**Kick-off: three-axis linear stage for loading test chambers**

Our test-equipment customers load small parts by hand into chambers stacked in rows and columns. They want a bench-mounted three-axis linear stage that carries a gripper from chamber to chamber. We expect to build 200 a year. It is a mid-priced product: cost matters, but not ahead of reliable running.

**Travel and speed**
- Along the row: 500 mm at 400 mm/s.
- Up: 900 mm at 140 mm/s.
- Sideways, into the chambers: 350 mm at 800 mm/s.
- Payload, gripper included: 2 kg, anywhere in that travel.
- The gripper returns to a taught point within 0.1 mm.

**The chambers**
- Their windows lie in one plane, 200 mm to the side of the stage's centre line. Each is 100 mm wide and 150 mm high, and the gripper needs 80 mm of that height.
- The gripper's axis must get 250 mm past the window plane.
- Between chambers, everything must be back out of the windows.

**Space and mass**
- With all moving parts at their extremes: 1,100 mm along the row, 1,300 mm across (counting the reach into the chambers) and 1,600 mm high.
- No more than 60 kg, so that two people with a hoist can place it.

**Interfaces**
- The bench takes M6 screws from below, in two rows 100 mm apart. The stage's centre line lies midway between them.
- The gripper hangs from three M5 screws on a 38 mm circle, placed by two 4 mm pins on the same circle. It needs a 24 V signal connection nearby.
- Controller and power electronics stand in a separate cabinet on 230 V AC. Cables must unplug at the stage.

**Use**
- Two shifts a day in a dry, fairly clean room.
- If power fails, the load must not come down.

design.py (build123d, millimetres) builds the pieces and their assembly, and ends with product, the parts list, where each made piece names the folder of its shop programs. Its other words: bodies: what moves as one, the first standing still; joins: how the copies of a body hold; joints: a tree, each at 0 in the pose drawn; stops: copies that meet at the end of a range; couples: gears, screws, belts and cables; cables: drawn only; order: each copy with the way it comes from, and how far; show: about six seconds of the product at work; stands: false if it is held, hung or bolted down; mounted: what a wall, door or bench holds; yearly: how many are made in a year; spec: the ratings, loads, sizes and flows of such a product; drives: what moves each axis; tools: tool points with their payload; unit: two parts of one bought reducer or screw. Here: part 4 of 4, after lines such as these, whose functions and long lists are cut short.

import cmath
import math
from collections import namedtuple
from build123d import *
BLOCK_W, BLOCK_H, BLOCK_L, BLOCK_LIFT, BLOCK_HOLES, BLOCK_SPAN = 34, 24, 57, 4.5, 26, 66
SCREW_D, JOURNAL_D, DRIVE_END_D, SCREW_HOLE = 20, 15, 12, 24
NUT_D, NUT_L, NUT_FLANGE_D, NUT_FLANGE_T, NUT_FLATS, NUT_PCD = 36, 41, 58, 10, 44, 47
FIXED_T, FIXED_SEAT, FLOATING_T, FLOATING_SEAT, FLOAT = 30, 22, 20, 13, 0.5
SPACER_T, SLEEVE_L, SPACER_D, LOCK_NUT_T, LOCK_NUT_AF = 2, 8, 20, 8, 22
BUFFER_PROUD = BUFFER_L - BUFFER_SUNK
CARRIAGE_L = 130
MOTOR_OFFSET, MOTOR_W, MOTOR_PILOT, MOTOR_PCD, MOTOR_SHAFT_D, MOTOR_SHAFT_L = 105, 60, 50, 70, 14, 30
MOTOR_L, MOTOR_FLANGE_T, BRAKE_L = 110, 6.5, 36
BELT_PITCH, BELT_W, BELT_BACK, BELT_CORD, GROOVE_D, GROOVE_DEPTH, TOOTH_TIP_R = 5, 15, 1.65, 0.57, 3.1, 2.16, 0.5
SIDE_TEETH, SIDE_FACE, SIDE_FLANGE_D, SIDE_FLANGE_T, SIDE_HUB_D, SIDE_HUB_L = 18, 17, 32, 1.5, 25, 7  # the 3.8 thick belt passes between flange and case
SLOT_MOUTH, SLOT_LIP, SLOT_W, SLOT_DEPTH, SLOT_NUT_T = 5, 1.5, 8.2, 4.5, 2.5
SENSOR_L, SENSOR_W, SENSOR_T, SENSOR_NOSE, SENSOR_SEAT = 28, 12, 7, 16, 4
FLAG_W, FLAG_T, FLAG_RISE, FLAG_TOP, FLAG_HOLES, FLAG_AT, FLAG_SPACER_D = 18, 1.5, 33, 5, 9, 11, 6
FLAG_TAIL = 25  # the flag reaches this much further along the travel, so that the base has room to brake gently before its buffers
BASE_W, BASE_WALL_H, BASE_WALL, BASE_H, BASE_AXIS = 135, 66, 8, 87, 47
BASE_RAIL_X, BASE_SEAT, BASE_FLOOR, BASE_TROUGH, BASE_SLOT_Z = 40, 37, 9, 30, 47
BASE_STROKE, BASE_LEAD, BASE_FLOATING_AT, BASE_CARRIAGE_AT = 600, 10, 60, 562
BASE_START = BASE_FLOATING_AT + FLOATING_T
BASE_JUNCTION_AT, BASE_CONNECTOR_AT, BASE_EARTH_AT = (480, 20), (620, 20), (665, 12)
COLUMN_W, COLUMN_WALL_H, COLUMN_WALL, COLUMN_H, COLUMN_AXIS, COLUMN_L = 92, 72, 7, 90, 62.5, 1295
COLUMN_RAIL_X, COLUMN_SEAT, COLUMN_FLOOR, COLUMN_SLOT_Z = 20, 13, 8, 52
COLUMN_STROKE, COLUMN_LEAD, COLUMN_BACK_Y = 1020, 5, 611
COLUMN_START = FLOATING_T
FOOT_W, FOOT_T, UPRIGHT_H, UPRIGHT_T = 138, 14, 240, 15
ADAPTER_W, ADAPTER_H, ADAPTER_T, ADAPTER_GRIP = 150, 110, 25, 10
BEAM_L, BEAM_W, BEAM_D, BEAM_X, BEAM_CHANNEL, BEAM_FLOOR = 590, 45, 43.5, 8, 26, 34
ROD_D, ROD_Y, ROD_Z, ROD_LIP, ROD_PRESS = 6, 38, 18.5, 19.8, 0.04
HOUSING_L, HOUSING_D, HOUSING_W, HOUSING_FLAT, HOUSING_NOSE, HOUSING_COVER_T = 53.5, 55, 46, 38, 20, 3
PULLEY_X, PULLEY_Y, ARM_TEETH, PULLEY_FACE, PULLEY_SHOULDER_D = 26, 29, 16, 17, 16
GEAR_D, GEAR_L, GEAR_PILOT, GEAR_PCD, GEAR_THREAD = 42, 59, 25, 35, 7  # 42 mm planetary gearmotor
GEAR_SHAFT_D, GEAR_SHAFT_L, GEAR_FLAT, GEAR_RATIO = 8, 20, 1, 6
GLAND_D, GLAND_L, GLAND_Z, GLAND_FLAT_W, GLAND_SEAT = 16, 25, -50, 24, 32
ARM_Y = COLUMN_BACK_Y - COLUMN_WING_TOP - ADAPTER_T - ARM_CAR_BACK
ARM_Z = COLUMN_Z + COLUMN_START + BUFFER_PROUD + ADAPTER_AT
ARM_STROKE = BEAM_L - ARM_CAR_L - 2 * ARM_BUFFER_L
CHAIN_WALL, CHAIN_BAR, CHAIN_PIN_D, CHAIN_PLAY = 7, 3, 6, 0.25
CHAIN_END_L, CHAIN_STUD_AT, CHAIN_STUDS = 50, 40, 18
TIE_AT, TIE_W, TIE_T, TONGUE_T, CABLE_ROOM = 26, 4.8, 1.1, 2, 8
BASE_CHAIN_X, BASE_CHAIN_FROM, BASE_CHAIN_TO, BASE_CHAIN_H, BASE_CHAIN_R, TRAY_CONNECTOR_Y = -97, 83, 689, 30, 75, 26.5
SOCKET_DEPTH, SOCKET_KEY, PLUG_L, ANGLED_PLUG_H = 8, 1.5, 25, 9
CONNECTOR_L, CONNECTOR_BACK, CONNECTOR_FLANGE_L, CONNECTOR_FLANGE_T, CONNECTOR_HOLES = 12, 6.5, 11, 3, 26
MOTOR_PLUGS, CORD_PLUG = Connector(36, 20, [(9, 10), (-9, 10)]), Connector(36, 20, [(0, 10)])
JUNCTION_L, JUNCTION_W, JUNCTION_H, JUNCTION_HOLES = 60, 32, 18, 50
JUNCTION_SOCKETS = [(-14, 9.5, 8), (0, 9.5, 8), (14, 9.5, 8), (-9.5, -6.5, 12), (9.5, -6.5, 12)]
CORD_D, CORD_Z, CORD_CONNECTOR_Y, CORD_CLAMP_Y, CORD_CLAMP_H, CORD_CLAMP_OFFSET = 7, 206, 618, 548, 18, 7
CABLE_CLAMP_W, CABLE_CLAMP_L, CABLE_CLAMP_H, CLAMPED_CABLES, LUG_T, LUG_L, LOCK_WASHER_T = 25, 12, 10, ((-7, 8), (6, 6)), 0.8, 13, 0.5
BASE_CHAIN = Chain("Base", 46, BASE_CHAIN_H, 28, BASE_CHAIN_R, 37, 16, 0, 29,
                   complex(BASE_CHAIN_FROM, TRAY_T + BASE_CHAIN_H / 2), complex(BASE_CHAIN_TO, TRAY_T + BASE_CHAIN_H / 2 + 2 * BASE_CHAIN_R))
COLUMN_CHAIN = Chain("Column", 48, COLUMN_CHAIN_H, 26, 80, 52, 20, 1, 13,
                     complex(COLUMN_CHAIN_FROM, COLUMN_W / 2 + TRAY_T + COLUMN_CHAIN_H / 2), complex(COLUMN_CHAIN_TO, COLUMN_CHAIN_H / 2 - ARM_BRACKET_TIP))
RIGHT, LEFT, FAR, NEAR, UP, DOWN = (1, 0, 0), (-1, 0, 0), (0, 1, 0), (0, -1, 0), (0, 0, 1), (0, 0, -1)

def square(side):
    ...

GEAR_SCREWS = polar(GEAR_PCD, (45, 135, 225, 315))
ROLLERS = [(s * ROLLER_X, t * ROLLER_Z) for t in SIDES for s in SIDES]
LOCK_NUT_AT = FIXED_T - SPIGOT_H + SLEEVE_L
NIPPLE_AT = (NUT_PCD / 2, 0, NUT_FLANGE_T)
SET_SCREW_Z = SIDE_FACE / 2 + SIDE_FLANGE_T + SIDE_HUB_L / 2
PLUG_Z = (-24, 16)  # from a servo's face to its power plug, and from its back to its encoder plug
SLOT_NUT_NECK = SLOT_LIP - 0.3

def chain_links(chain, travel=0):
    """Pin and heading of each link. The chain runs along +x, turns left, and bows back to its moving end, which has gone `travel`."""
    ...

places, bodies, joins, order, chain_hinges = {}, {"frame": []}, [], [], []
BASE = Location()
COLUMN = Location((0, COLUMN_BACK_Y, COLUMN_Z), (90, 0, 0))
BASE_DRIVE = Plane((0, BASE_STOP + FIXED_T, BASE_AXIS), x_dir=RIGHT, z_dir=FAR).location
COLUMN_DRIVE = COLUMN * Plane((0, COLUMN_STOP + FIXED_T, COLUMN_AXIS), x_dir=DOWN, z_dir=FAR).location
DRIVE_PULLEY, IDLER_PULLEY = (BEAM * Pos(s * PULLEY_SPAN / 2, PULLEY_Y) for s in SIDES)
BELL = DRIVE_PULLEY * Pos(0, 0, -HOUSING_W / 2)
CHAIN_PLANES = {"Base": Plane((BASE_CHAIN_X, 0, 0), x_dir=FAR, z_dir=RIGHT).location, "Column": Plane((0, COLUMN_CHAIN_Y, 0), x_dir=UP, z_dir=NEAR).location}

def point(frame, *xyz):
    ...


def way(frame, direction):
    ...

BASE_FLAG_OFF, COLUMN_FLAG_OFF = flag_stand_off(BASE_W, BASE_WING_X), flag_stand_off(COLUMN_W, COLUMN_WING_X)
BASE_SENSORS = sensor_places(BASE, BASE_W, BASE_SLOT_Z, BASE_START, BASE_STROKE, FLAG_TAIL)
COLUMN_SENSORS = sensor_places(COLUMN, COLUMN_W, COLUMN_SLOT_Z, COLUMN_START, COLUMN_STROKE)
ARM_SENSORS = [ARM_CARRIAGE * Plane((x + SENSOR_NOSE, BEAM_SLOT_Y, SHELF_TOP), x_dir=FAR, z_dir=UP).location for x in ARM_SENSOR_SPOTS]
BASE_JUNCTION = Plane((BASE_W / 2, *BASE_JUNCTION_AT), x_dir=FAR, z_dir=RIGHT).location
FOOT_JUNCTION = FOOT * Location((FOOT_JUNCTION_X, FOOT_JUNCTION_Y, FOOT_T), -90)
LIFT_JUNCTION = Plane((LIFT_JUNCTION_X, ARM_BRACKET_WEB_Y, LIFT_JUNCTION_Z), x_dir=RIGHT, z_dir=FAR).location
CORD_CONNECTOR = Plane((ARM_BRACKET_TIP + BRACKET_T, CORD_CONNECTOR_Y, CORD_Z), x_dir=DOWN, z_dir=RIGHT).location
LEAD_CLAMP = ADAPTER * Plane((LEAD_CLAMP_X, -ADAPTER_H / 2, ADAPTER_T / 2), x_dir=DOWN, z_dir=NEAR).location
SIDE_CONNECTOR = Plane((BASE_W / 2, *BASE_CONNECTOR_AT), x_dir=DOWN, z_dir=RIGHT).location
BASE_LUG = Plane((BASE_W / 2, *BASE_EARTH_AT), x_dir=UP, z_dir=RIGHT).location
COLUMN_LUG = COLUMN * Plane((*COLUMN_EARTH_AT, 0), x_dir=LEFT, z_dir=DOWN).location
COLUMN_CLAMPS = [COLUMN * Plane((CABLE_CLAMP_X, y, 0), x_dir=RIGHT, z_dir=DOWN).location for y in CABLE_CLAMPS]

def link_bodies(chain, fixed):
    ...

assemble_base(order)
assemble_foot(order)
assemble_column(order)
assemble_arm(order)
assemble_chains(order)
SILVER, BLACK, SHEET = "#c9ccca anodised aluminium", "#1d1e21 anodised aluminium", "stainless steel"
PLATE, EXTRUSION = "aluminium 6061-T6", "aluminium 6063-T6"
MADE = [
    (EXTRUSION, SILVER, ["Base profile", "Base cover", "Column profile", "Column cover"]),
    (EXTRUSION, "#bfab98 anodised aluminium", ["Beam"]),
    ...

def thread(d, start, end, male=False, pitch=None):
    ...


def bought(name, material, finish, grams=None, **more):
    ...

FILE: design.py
def ball_screw_unit(name, lead):
    unit = f"ball screw 20x{lead} C7 with flanged nut, ends machined"
    lock = thread(JOURNAL_D, (0, 0, LOCK_NUT_AT - FIXED_T - 2), (0, 0, LOCK_NUT_AT - FIXED_T + LOCK_NUT_T + 1), True, 1)
    return {f"{name} ball screw": bought(unit, "bearing steel 100Cr6", "steel", threads=[lock]),
            f"{name} ball nut": bought(unit, "bearing steel 100Cr6", "steel", threads=[thread(6, NIPPLE_AT, (*NIPPLE_AT[:2], NUT_FLANGE_T - 7.5))])}


def servo_unit(name, unit, grams):
    return {f"{name} servo": bought(unit, PLATE, "black paint", grams),
            f"{name} servo rotor": bought(unit, "steel C45", "steel", 330)}


def side_pulley(bore, hub):
    return bought(f"timing pulley HTD {SIDE_TEETH}-5M-15, keyed bore {bore}", PLATE, "aluminium",
                  threads=[thread(4, (-SIDE_HUB_D / 2, 0, hub * SET_SCREW_Z), (-bore / 2 - 1.8, 0, hub * SET_SCREW_Z))])


STANDARDS = {"Cap screw": "ISO4762", "Button screw": "ISO7380", "Countersunk screw": "ISO10642", "Dowel": "ISO2338", "Stud": "STUD", "Nut": "ISO4032"}
GEAR_UNIT = f"brushless servo gearmotor {GEAR_D} mm with encoder, planetary {GEAR_RATIO}:1, 36 V 70 W 2.5 A"
pieces = {
    **{name: {"folder": name.lower().replace(" ", "_"), "material": material, "finish": finish} for material, finish, names in MADE for name in names},
    **{name: {"bought": f"{standard} {name.split()[-1]}", "finish": SHEET} for name in places for kind, standard in STANDARDS.items() if name.startswith(kind + " ")},
    **{f"Bearing 6002 {ring} ring": {"bought": "BEARING 6002"} for ring in ("inner", "outer")},
    **{f"Bearing 6001 {ring} ring": bought("deep groove ball bearing 6001 2RS C3 12x28x8", "bearing steel 100Cr6", "steel") for ring in ("inner", "outer")},
    **{f"Bearing 7002 {ring} ring": bought("angular-contact ball bearing 7002 2RZ 15x32x9, sealed and greased for life, for matching", "bearing steel 100Cr6", "steel") for ring in ("inner", "outer")},
    **ball_screw_unit("Base", BASE_LEAD), **ball_screw_unit("Column", COLUMN_LEAD),
    **servo_unit("Base", "AC servo motor 60 mm with encoder, 230 V 400 W 2.8 A", 970),
    **servo_unit("Column", "AC servo motor 60 mm with encoder and 24 V power-off brake, 230 V 400 W 2.8 A", 1470),
    "Gearmotor": bought(GEAR_UNIT, "steel C45", "black paint", 360, threads=[thread(4, (x, y, 0), (x, y, -GEAR_THREAD)) for x, y in GEAR_SCREWS]),
    "Gearmotor output": bought(GEAR_UNIT, "steel C45", "steel", 60),
    "Base rail": bought("linear guide rail EGR15U x 750", "bearing steel 100Cr6", "steel"),
    "Column rail": bought("linear guide rail EGR15U x 1158", "bearing steel 100Cr6", "steel"),
    "Guide block": bought("linear guide block EGH15CA with grease nipple", "bearing steel 100Cr6", "steel", 150,
                          threads=[thread(4, (x, y, BLOCK_H), (x, y, BLOCK_H - 6)) for x, y in square(BLOCK_HOLES)]),
    "Grease nipple": bought("grease nipple DIN 3405 M6", "steel C45", "zinc steel", threads=[thread(6, (0, 0, 0), (0, 0, -6), True)]),
    "Buffer": bought("polyurethane buffer ring 34x22x10", "TPU", "black rubber"),
    "Arm buffer": bought("polyurethane buffer 10x12 with M4 stud", "TPU", "#e6d22e plastic", threads=[thread(4, (0, 0, 0), (0, 0, -6), True)]),
    "Lock nut": bought("bearing lock nut M15x1 with set screw on a brass pad", "steel C45", "blackened steel",
                       threads=[thread(JOURNAL_D, (0, 0, 0), (0, 0, LOCK_NUT_T), pitch=1)]),
    "Shaft circlip": bought("circlip DIN 471 15x1", "spring steel", "blackened steel", flexible=True),
    "Bore circlip": bought("circlip DIN 472 28x1.2", "spring steel", "blackened steel", flexible=True),
    "Screw key": bought("parallel key DIN 6885 4x4x18", "steel C45", "steel"),
    "Motor key": bought("parallel key DIN 6885 5x5x18", "steel C45", "steel"),
    "Screw pulley": side_pulley(DRIVE_END_D, 1),
    "Motor pulley": side_pulley(MOTOR_SHAFT_D, -1),
    "Set screw": {"bought": "ISO4026 M4x5"},
    "Pull dowel": bought("hardened dowel pin with internal thread ISO 8735 6x20", "bearing steel 100Cr6", "steel"),
    "Side belt": bought("timing belt HTD 300-5M-15", "rubber CR", "black rubber", 18),
    "Arm belt": bought("timing belt HTD 5M-15, polyurethane with steel cords, open, 1345 long", "TPU", "black rubber", 85),
    "Guide rod": bought("hardened ground shaft 6 h6 x 590", "hardened shaft steel", "chrome"),
    "Roller": bought("track roller bearing LFR50/8-6", "bearing steel 100Cr6", "steel"),
    "Roller hub": bought("track roller bearing LFR50/8-6", "bearing steel 100Cr6", "steel"),
    "Sensor": bought("inductive proximity sensor PNP 24 V 10 mA", "PBT-GF30", "black plastic", 15),
    "Slot nut": bought("T-slot nut M3", "mild steel S235", "zinc steel", threads=[thread(3, (0, 0, SLOT_NUT_NECK), (0, 0, -SLOT_NUT_T))]),
    "Base flag spacer": bought(f"round spacer 3.2x{FLAG_SPACER_D}x{BASE_FLAG_OFF:g}", "brass C360", "nickel"),
    "Column flag spacer": bought(f"round spacer 3.2x{FLAG_SPACER_D}x{COLUMN_FLAG_OFF:g}", "brass C360", "nickel"),
    "Cable clamp": bought("twin cable clamp, screw mount M4", "PA6", "black plastic"),
    **{f"{chain.name} cable tie": bought(f"cable tie {TIE_W}x120", "PA6", "black plastic", flexible=True) for chain in (BASE_CHAIN, COLUMN_CHAIN)},
    "Cord clamp": bought(f"slit cable clamp for {CORD_D} mm, screw mount M4", "PA6", "black plastic"),
    "Cable gland": {"bought": f"GLAND M{GLAND_D}", "finish": "black plastic"},
    "Earth lug": bought("crimp ring terminal M4 for 1.5 mm2, protective earth", "copper", "tin"),
    "Toothed washer": bought("toothed lock washer DIN 6798 A4.3", "spring steel", "zinc steel"),
    "Tray connector": bought("connector block with four M12 sockets: servo power 630 V 8 A, hybrid 48 V 8 A, encoder, signals", "PBT-GF30 V0", "black plastic", 50),
    "Motor connector": bought("connector block with two M12 sockets: servo power 630 V 8 A, encoder", "PBT-GF30 V0", "black plastic", 25),
    "Cord connector": bought("connector block with one M12 hybrid socket 48 V 8 A", "PBT-GF30 V0", "black plastic", 20),
    "Junction box": bought("sensor junction box, three M8 and two 12-pole M12 sockets, 30 V 1.5 A", "PBT-GF30 V0", "black plastic", 55),
    **{f"{chain.name} chain {part}": bought(f"drag chain {chain.height - 2 * CHAIN_BAR}x{chain.width - 2 * CHAIN_WALL} R75, {chain.links} links with end brackets",
                                            "PA6-GF30", "#2b2a2e plastic")
       for chain in (BASE_CHAIN, COLUMN_CHAIN) for part in ("link", "fixed end", "moving end")},
}

BASE_NEAR = BASE_START + BUFFER_PROUD - BASE_CARRIAGE_AT
ARM_LEFT = -ARM_STROKE / 2 - BEAM_X
SERVO_RATED, SERVO_PEAK, EFFICIENCY = 1.27, 3.8, 0.85  # N m
GEAR_RATED, GEAR_PEAK = (torque * GEAR_RATIO * 0.9 for torque in (0.13, 0.39))  # N m, from the motor's through its gear


def thrust(torque, lead):
    return round(torque * 1000 * math.tau / lead * EFFICIENCY)


def spindle(name, on, at, axis=UP):
    return {"name": name, "type": "hinge", "on": on, "moves": name, "at": point(at, 0, 0, 0), "axis": way(at, axis)}


def chain_pose(chain, travel):
    """How far each hinge of a chain has turned when its carriage has gone `travel`."""
    turned_by = [b[1] - a[1] for a, b in zip(chain_links(chain), chain_links(chain, travel))]
    return {body: round(b - a, 2) for body, a, b in zip(link_bodies(chain, None), [0] + turned_by, turned_by) if body}


def show(stations):
    steps, here = [], (0, 0, 0)
    for there, seconds in stations:
        count = math.ceil(max(abs(b - a) for a, b in zip(here[:2], there)) / (2 * COLUMN_CHAIN.pitch))
        for k in range(1, count + 1):
            base, column, arm = (round(a + (b - a) * k / count, 2) for a, b in zip(here, there))
            move = {"base": base, "column": column, "arm": arm, **chain_pose(BASE_CHAIN, base), **chain_pose(COLUMN_CHAIN, column)}
            steps.append({"move": move, "seconds": round(seconds / count, 2), "steady": True})
        here = there
    return steps


# ---------------------------------------------------------------- cables
def on(body, *stations):
    return [[body, [round(v, 1) for v in at], [round(v, 3) for v in Vector(heading).normalized()]] for at, heading in stations]


def through_chain(chain, fixed, moving, lane):
    """A cable's way along a chain, `lane` to the side of its middle."""
    plane, links = CHAIN_PLANES[chain.name], list(zip(link_bodies(chain, fixed), chain_links(chain)))
    spots = [(fixed, chain.start - CHAIN_END_L, 0, 0)]
    spots += [(body, pin, heading, chain.pitch / 2) for body, (pin, heading) in links[:1] + links[chain.resting - 1::2]]
    spots += [(moving, chain.end, 180, CHAIN_END_L)]
    stations = []
    for body, pin, heading, along in spots:
        at = plane * Location((pin.real, pin.imag), heading)
        stations += on(body, (point(at, along, 0, lane), at.x_axis.direction))
    return stations


def cable(d, *runs):
    return {"d": d, "finish": "black rubber", "through": [station for run in runs for station in run]}


def from_tray_connector(lane):
    socket = on("frame", ((BASE_CHAIN_X + lane, TRAY_CONNECTOR_Y - CONNECTOR_BACK, BASE_CHAIN.start.imag), FAR))
    return socket + through_chain(BASE_CHAIN, "frame", "saddle", lane)


def plug(drive, length, k, x, y):
    """A point on a servo's power plug (k = 0) or encoder plug (k = 1)."""
    return point(drive, MOTOR_OFFSET + MOTOR_W / 2 + 6 + x, y, PLUG_Z[k] - k * length)


def column_motor_cable(lane, turn, k):
    """Turns back beside the upright, and climbs through the clamps on the column's back."""
    groove, d = CLAMPED_CABLES[k]
    clamped = [(point(at, groove, s * CABLE_CLAMP_L / 2, d / 2), UP) for at in COLUMN_CLAMPS for s in (1, -1)]
    x, y, z, back = BASE_CHAIN_X + lane, BASE_CHAIN_TO - CHAIN_END_L, BASE_CHAIN.end.imag, COLUMN_BACK_Y + UPRIGHT_T + 22
    end = plug(COLUMN_DRIVE, MOTOR_L + BRAKE_L, k, 0, 0)
    rise = -40 + 9 * k
    return cable(d, from_tray_connector(lane), on("saddle", ((x + turn, y - turn, z - 5), RIGHT), ((x + 2 * turn, y, z - 5), FAR),
                 ((rise, back + 26, z + 45), UP), ((rise, back, z + 170), UP), *clamped, ((rise, end[1], end[2] - 30), UP),
                 ((-8, end[1], end[2]), RIGHT)))


def base_motor_cable(d, k):
    x, y, z = plug(BASE_DRIVE, MOTOR_L, k, 0, 8)
    (across_it, height), low = MOTOR_PLUGS.sockets[k], z - 28 + 9 * k
    ends = [(point(SIDE_CONNECTOR, across_it, back - CONNECTOR_BACK, height), NEAR) for back in (CONNECTOR_FLANGE_L, 0)]
    return cable(d, on("frame", ((x, y, z), DOWN), ((x, y - 28, low), NEAR), ((x, BASE_CONNECTOR_AT[0] + 110, low), NEAR), *ends))


def in_slot(frame, width, slot_z, start, end, lip):
    """A lead's way into a module's sensor slot, along it under the upper (1) or lower (-1) lip, and out again."""
    s, outside, inside = 1 if end > start else -1, width / 2 + 2.5, width / 2 - (SLOT_LIP + SLOT_DEPTH) / 2
    spots = [(outside, start, 0), (inside, start + 25 * s, 0), (inside, start + 45 * s, lip), (inside, end - 45 * s, lip), (inside, end - 25 * s, 0), (outside, end, 0)]
    return [(point(frame, x, y, slot_z + under * SLOT_MOUTH / 2), way(frame, (0, s, 0))) for x, y, under in spots]


def at_socket(box, k, heading=DOWN):
    """A lead's straight stretch into socket k of a junction box, or out of it."""
    x, y, _ = JUNCTION_SOCKETS[k]
    return [(point(box, x, y, JUNCTION_H + z), way(box, heading)) for z in (PLUG_L, 0)[::-heading[2]]]


def sensor_leads():
    leads, box_y = [], BASE_JUNCTION_AT[0]
    for k, at in enumerate(BASE_SENSORS):  # along the slot, out of it under the flag's way, and into angled plugs
        x, y, z = point(at, SENSOR_W / 2, 0, 2 + 3 * (k == 0))
        s = 1 if y < box_y else -1
        start, end = (BASE_START + FLAG_TAIL + 110 + 30 * k, box_y - 130 + 30 * k) if s > 0 else (y - 22, box_y + 80)
        past = [((x, start - 30, z - 8), FAR)] if s > 0 else []
        socket, inward = at_socket(BASE_JUNCTION, k)[-1]
        elbow = (socket[0] + ANGLED_PLUG_H, socket[1] - s * ANGLED_PLUG_H, socket[2] + 5 * (k == 1))
        leads.append(on("frame", ((x, y, z), DOWN), ((x, y + 8 * s, z - 8), (0, s, 0)), *past, *in_slot(BASE, BASE_W, BASE_SLOT_Z, start, end, 1 - 2 * (k == 1)),
                        ((BASE_W / 2 + 4, end + 18 * s, z - 7), (0, s, 0)), ((elbow[0], box_y - s * JUNCTION_L / 2, elbow[2]), (0, s, 0)), (elbow, (0, s, 0)), (socket, inward)))
    for k, at in enumerate(COLUMN_SENSORS):
        x, y, z = point(at, 0, 0, 3)
        y, (socket, _), _ = y + SENSOR_W / 2, *at_socket(FOOT_JUNCTION, 2 - k)
        slot = in_slot(COLUMN, COLUMN_W, COLUMN_SLOT_Z, COLUMN_STROKE - 50, COLUMN_START + 120, -1)
        down = [((x, y + 10, z - 10), DOWN), *slot] if k == 2 else []
        leads.append(on("saddle", ((x, y, z), FAR), *down, ((socket[0], socket[1] - 14, socket[2] + 12 + 8 * k), FAR), *at_socket(FOOT_JUNCTION, 2 - k)))
    groove, _ = CLAMPED_CABLES[1]
    for k, at in enumerate(ARM_SENSORS):  # down between the screw heads, under carriage and adapter, and through a clamp there
        x, y, z = point(at, 0, SENSOR_NOSE + 4 - SENSOR_L, SENSOR_T / 2)
        clamped = [(point(LEAD_CLAMP, groove + 1.4 * (k - 1), s * CABLE_CLAMP_L / 2, 1.4 + 2.4 * (k == 1)), LEFT) for s in (1, -1)]
        (_, lane, under), (socket, _) = clamped[0][0], at_socket(LIFT_JUNCTION, k)[0]
        leads.append(on("lift", ((x, y, z), RIGHT), ((x + 6, y + 6, z), FAR), ((x + 6, y + 11.5, z - 9), DOWN),
                        ((x + 6, y + 11.5, z - 15), DOWN), ((x + 6, y + 20, z - 23), FAR), ((x + 6, lane - 22, under - 1), FAR),
                        *clamped, ((-ADAPTER_W / 2, lane + 10, under), (-1, 0.6, 0)), ((socket[0] + 8, socket[1] + 12, socket[2] - 16), UP),
                        *at_socket(LIFT_JUNCTION, k)))
    return [cable(2.5, lead) for lead in leads]


def signal_cables():
    """From the tray connector to the foot's junction box, and on from there to the lift's."""
    return [cable(5, from_tray_connector(12), on("saddle", ((-85, 619, 146), DOWN), ((-80, 645, 125), FAR), ((-72, 680, 115), FAR), ((-45, 705, 115), RIGHT),
                  ((12, 705, 150), (1, 0, 1)), ((33, 688, 166), NEAR), *at_socket(FOOT_JUNCTION, 3))),
            cable(5, on("saddle", *at_socket(FOOT_JUNCTION, 4, UP), ((35, 675, 182), FAR), ((10, 702, 184), LEFT), ((-40, 702, 184), LEFT), ((-64, 675, 184), NEAR),
                        ((-62, 615, 182), NEAR)), through_chain(COLUMN_CHAIN, "saddle", "lift", 4),
                  on("lift", ((-190, 595, 174), RIGHT), ((-155, 585, 200), (0.5, -0.5, 0.7)), *at_socket(LIFT_JUNCTION, 3)))]


def arm_motor_cables():
    """A chain cable as far as the cord connector, and a spiral cord, drawn plain, from there through its clamp to the bell's gland"""
    (_, height), = CORD_PLUG.sockets
    back, socket = (point(CORD_CONNECTOR, 0, -CONNECTOR_BACK - y, height) for y in (0, CONNECTOR_L))
    x, y, z = back
    clamped = [((x, CORD_CLAMP_Y + s * CABLE_CLAMP_L / 2, z), NEAR) for s in (1, -1)]
    gland = [(point(BELL, 0, out, GLAND_Z), NEAR) for out in (GLAND_SEAT + GLAND_L, GEAR_D / 2)]
    return [cable(CORD_D, from_tray_connector(4.5), through_chain(COLUMN_CHAIN, "saddle", "lift", -3),
                  on("lift", ((x - 28, y + 20, z - 42), FAR), ((x - 8, y + 48, z - 21), UP), ((x, y + 24, z), NEAR), (back, NEAR))),
            cable(CORD_D, on("lift", (socket, NEAR), *clamped, ((x, CORD_CLAMP_Y - 27, z - 24), DOWN), ((x - 10, CORD_CLAMP_Y + 10, z - 70), (-0.5, 1, -0.4))),
                  on("beam", (point(BELL, 22, GLAND_SEAT + GLAND_L + 30, GLAND_Z), (-1, -0.6, 0)), *gland))]


def earth_wires():
    base, column = (point(lug, 0, LUG_L, 2) for lug in (BASE_LUG, COLUMN_LUG))
    socket, (x, y, z) = point(SIDE_CONNECTOR, 0, -CONNECTOR_BACK, CONNECTOR_FLANGE_T + 2), plug(COLUMN_DRIVE, MOTOR_L + BRAKE_L, 0, 0, 0)
    runs = [on("frame", (base, NEAR), (socket, NEAR)),
            on("saddle", (column, UP), ((column[0], column[1] + 20, z), FAR), ((column[0], y - 15, z), FAR), ((column[0] - 15, y, z), LEFT), ((x + 8, y, z), LEFT))]
    return [{**cable(3, run), "finish": "#8db521 plastic"} for run in runs]


# The controller, the drives and the stop circuit stand in a cabinet of their own; their cables plug into the base's two connectors and its junction box.
# Supply rails, all from 230 V AC through a 10 A breaker and a filter:
#   230 V AC, 6 A: two 400 W servo drives, each 2.8 A rated and 8.4 A peak for a second, whose electronic overload relays guard the motors.
#   36 V DC, 8 A: the arm's servo drive with its braking resistor, 2.5 A rated and 7.5 A peak.
#   24 V DC, 1 A: the column's brake, 0.3 A. A second 24 V, 1.5 A: controller, nine sensors of 10 mA and 0.5 A for a tool. The drives give their encoders 5 V.
# Base servo: drive 1, by a 4 x 0.75 mm2 power cable and a shielded encoder cable, each with its own socket in the motor connector.
# Column servo: drive 2, by a 6 x 0.75 mm2 power cable and a shielded encoder cable, from sockets 1 and 2 of the tray connector through the base chain.
# Column brake: the brake output of drive 2, by cores 5 and 6 of that power cable; it holds when it has no current.
#   The brake works through the side belt, so the lift is lowered onto its buffer before that belt is slackened.
# Gearmotor and its serial encoder: drive 3, by a hybrid cable (4 x 0.75 mm2 and two shielded pairs) from socket 3 through both chains to the cord connector.
#   From there a spiral cord, 150 mm closed and 600 mm at its limit, spans 370 mm at most; clamp and gland take its pull. It is the only lead on the beam.
# Two limit sensors and a home sensor on each axis: controller inputs 1 to 3 by the base's junction box; 4 to 6 by the foot's and 7 to 9 by the lift's,
#   on a 12-core cable from socket 4. That also brings 24 V, an output and an input for a tool to the free socket of the lift's box.
# A limit sensor, or the cabinet's two-channel stop button, has the drives brake: the base over 30 mm of its 38, in 0.12 s;
#   at peak current the column in 6 mm of its 15, and the arm in 27 of its 30.
#   After 0.2 s the safety relay takes the torque off all three drives and opens the brake's supply (stop category 1).
# Earth: each 230 V servo by its power cable; base and column by a 1.5 mm2 wire from that earth to a lug of their own. The arm carries 36 V at most.
cables = [
    base_motor_cable(7, 0), base_motor_cable(6, 1),
    column_motor_cable(-10.5, 26, 0), column_motor_cable(-3, 18, 1),
    *arm_motor_cables(), *signal_cables(), *sensor_leads(), *earth_wires(),
]

product = {
    "name": "Three-axis linear module stage",
    "yearly": 200,
    "pieces": pieces,
    "bodies": bodies,
    "joins": joins,
    "joints": [
        {"name": "base", "type": "slide", "on": "frame", "moves": "saddle", "at": [0, BASE_CARRIAGE_AT + CARRIAGE_L / 2, BASE_AXIS], "axis": FAR,
         "range": [BASE_NEAR, BASE_NEAR + BASE_STROKE]},
        {"name": "column", "type": "slide", "on": "saddle", "moves": "lift", "at": [0, COLUMN_BACK_Y - COLUMN_AXIS, ARM_Z], "axis": UP, "range": [0, COLUMN_STROKE]},
        {"name": "arm", "type": "slide", "on": "lift", "moves": "beam", "at": [0, ARM_Y + ROD_Y, ARM_Z], "axis": RIGHT, "range": [ARM_LEFT, ARM_LEFT + ARM_STROKE]},
        spindle("base screw", "frame", BASE_DRIVE), spindle("base rotor", "frame", BASE_DRIVE * Pos(MOTOR_OFFSET)),
        spindle("column screw", "saddle", COLUMN_DRIVE), spindle("column rotor", "saddle", COLUMN_DRIVE * Pos(MOTOR_OFFSET)),
        spindle("drive pulley", "beam", DRIVE_PULLEY), spindle("idler pulley", "beam", IDLER_PULLEY),
        *[spindle(f"roller {k}", "lift", at) for k, at in enumerate(places["Roller"], 1)],
        *chain_hinges,
    ],
    "stops": [
        {"joint": "base", "at": BASE_NEAR, "between": ["Base carriage-1", "Buffer-1"]},
        {"joint": "base", "at": BASE_NEAR + BASE_STROKE, "between": ["Base ball nut-1", "Buffer-2"]},
        {"joint": "column", "at": 0, "between": ["Column carriage-1", "Buffer-3"]},
        {"joint": "column", "at": COLUMN_STROKE, "between": ["Column ball nut-1", "Buffer-4"]},
        {"joint": "arm", "at": ARM_LEFT, "between": ["Arm carriage-1", "Arm buffer-3"]},
        {"joint": "arm", "at": ARM_LEFT + ARM_STROKE, "between": ["Arm carriage-1", "Arm buffer-1"]},
    ],
    "couples": [
        {"follows": "base screw", "drive": "base", "ratio": -360 / BASE_LEAD, "between": ["Base ball screw-1", "Base ball nut-1"], "unit": True},
        {"follows": "base rotor", "drive": "base screw", "between": ["Motor pulley-1", "Screw pulley-1"], "belt": "Side belt-1"},
        {"follows": "column screw", "drive": "column", "ratio": -360 / COLUMN_LEAD, "between": ["Column ball screw-1", "Column ball nut-1"], "unit": True},
        {"follows": "column rotor", "drive": "column screw", "between": ["Motor pulley-2", "Screw pulley-2"], "belt": "Side belt-2"},
        {"follows": "drive pulley", "drive": "arm", "ratio": 360 / (ARM_TEETH * BELT_PITCH), "between": ["Arm pulley-1", "Belt jaw-1"], "belt": "Arm belt-1"},
        {"follows": "idler pulley", "drive": "drive pulley", "between": ["Arm pulley-2", "Arm pulley-1"], "belt": "Arm belt-1"},
        *[{"follows": f"roller {k}", "drive": "arm", "between": [f"Roller-{k}", f"Guide rod-{1 + (z > 0)}"], "friction": True} for k, (_, z) in enumerate(ROLLERS, 1)],
    ],
    "drives": [
        {"joint": "base", "by": ["Base servo-1", "Base servo rotor-1"], "rated": thrust(SERVO_RATED, BASE_LEAD), "peak": thrust(SERVO_PEAK, BASE_LEAD), "speed": 500},
        # The long screw may turn at 2,100 rpm at most, or it whips.
        {"joint": "column", "by": ["Column servo-1", "Column servo rotor-1"], "rated": thrust(SERVO_RATED, COLUMN_LEAD), "peak": thrust(SERVO_PEAK, COLUMN_LEAD),
         "speed": 160, "brake": True},
        # The motor turns at 4,500 rpm at full speed. Beam and payload, 5.2 kg, have 1.3 times its rotor's inertia, and it speeds them up at 5 m/s2.
        {"joint": "arm", "by": ["Gearmotor-1", "Gearmotor output-1"], "rated": thrust(GEAR_RATED, ARM_TEETH * BELT_PITCH),
         "peak": thrust(GEAR_PEAK, ARM_TEETH * BELT_PITCH), "speed": 1000},
    ],
    "tools": [{"on": "Pulley housing-2", "at": point(IDLER_PULLEY, 0, 0, -HOUSING_W / 2), "payload_kg": 2}],
    "cables": cables,
    "order": order,
    "show": show([((-300, 100, 200), 0.8), ((-300, 20, 200), 0.6), ((-100, 420, -200), 2.6), ((0, 0, 0), 2.7)]),
    "stands": False,  # it is bolted to a machine frame by M6 nuts, which drop into the base's two bottom slots through a pocket near each end
    "mounted": ["Base profile-1"],
    "spec": {"grams": 44000},
}
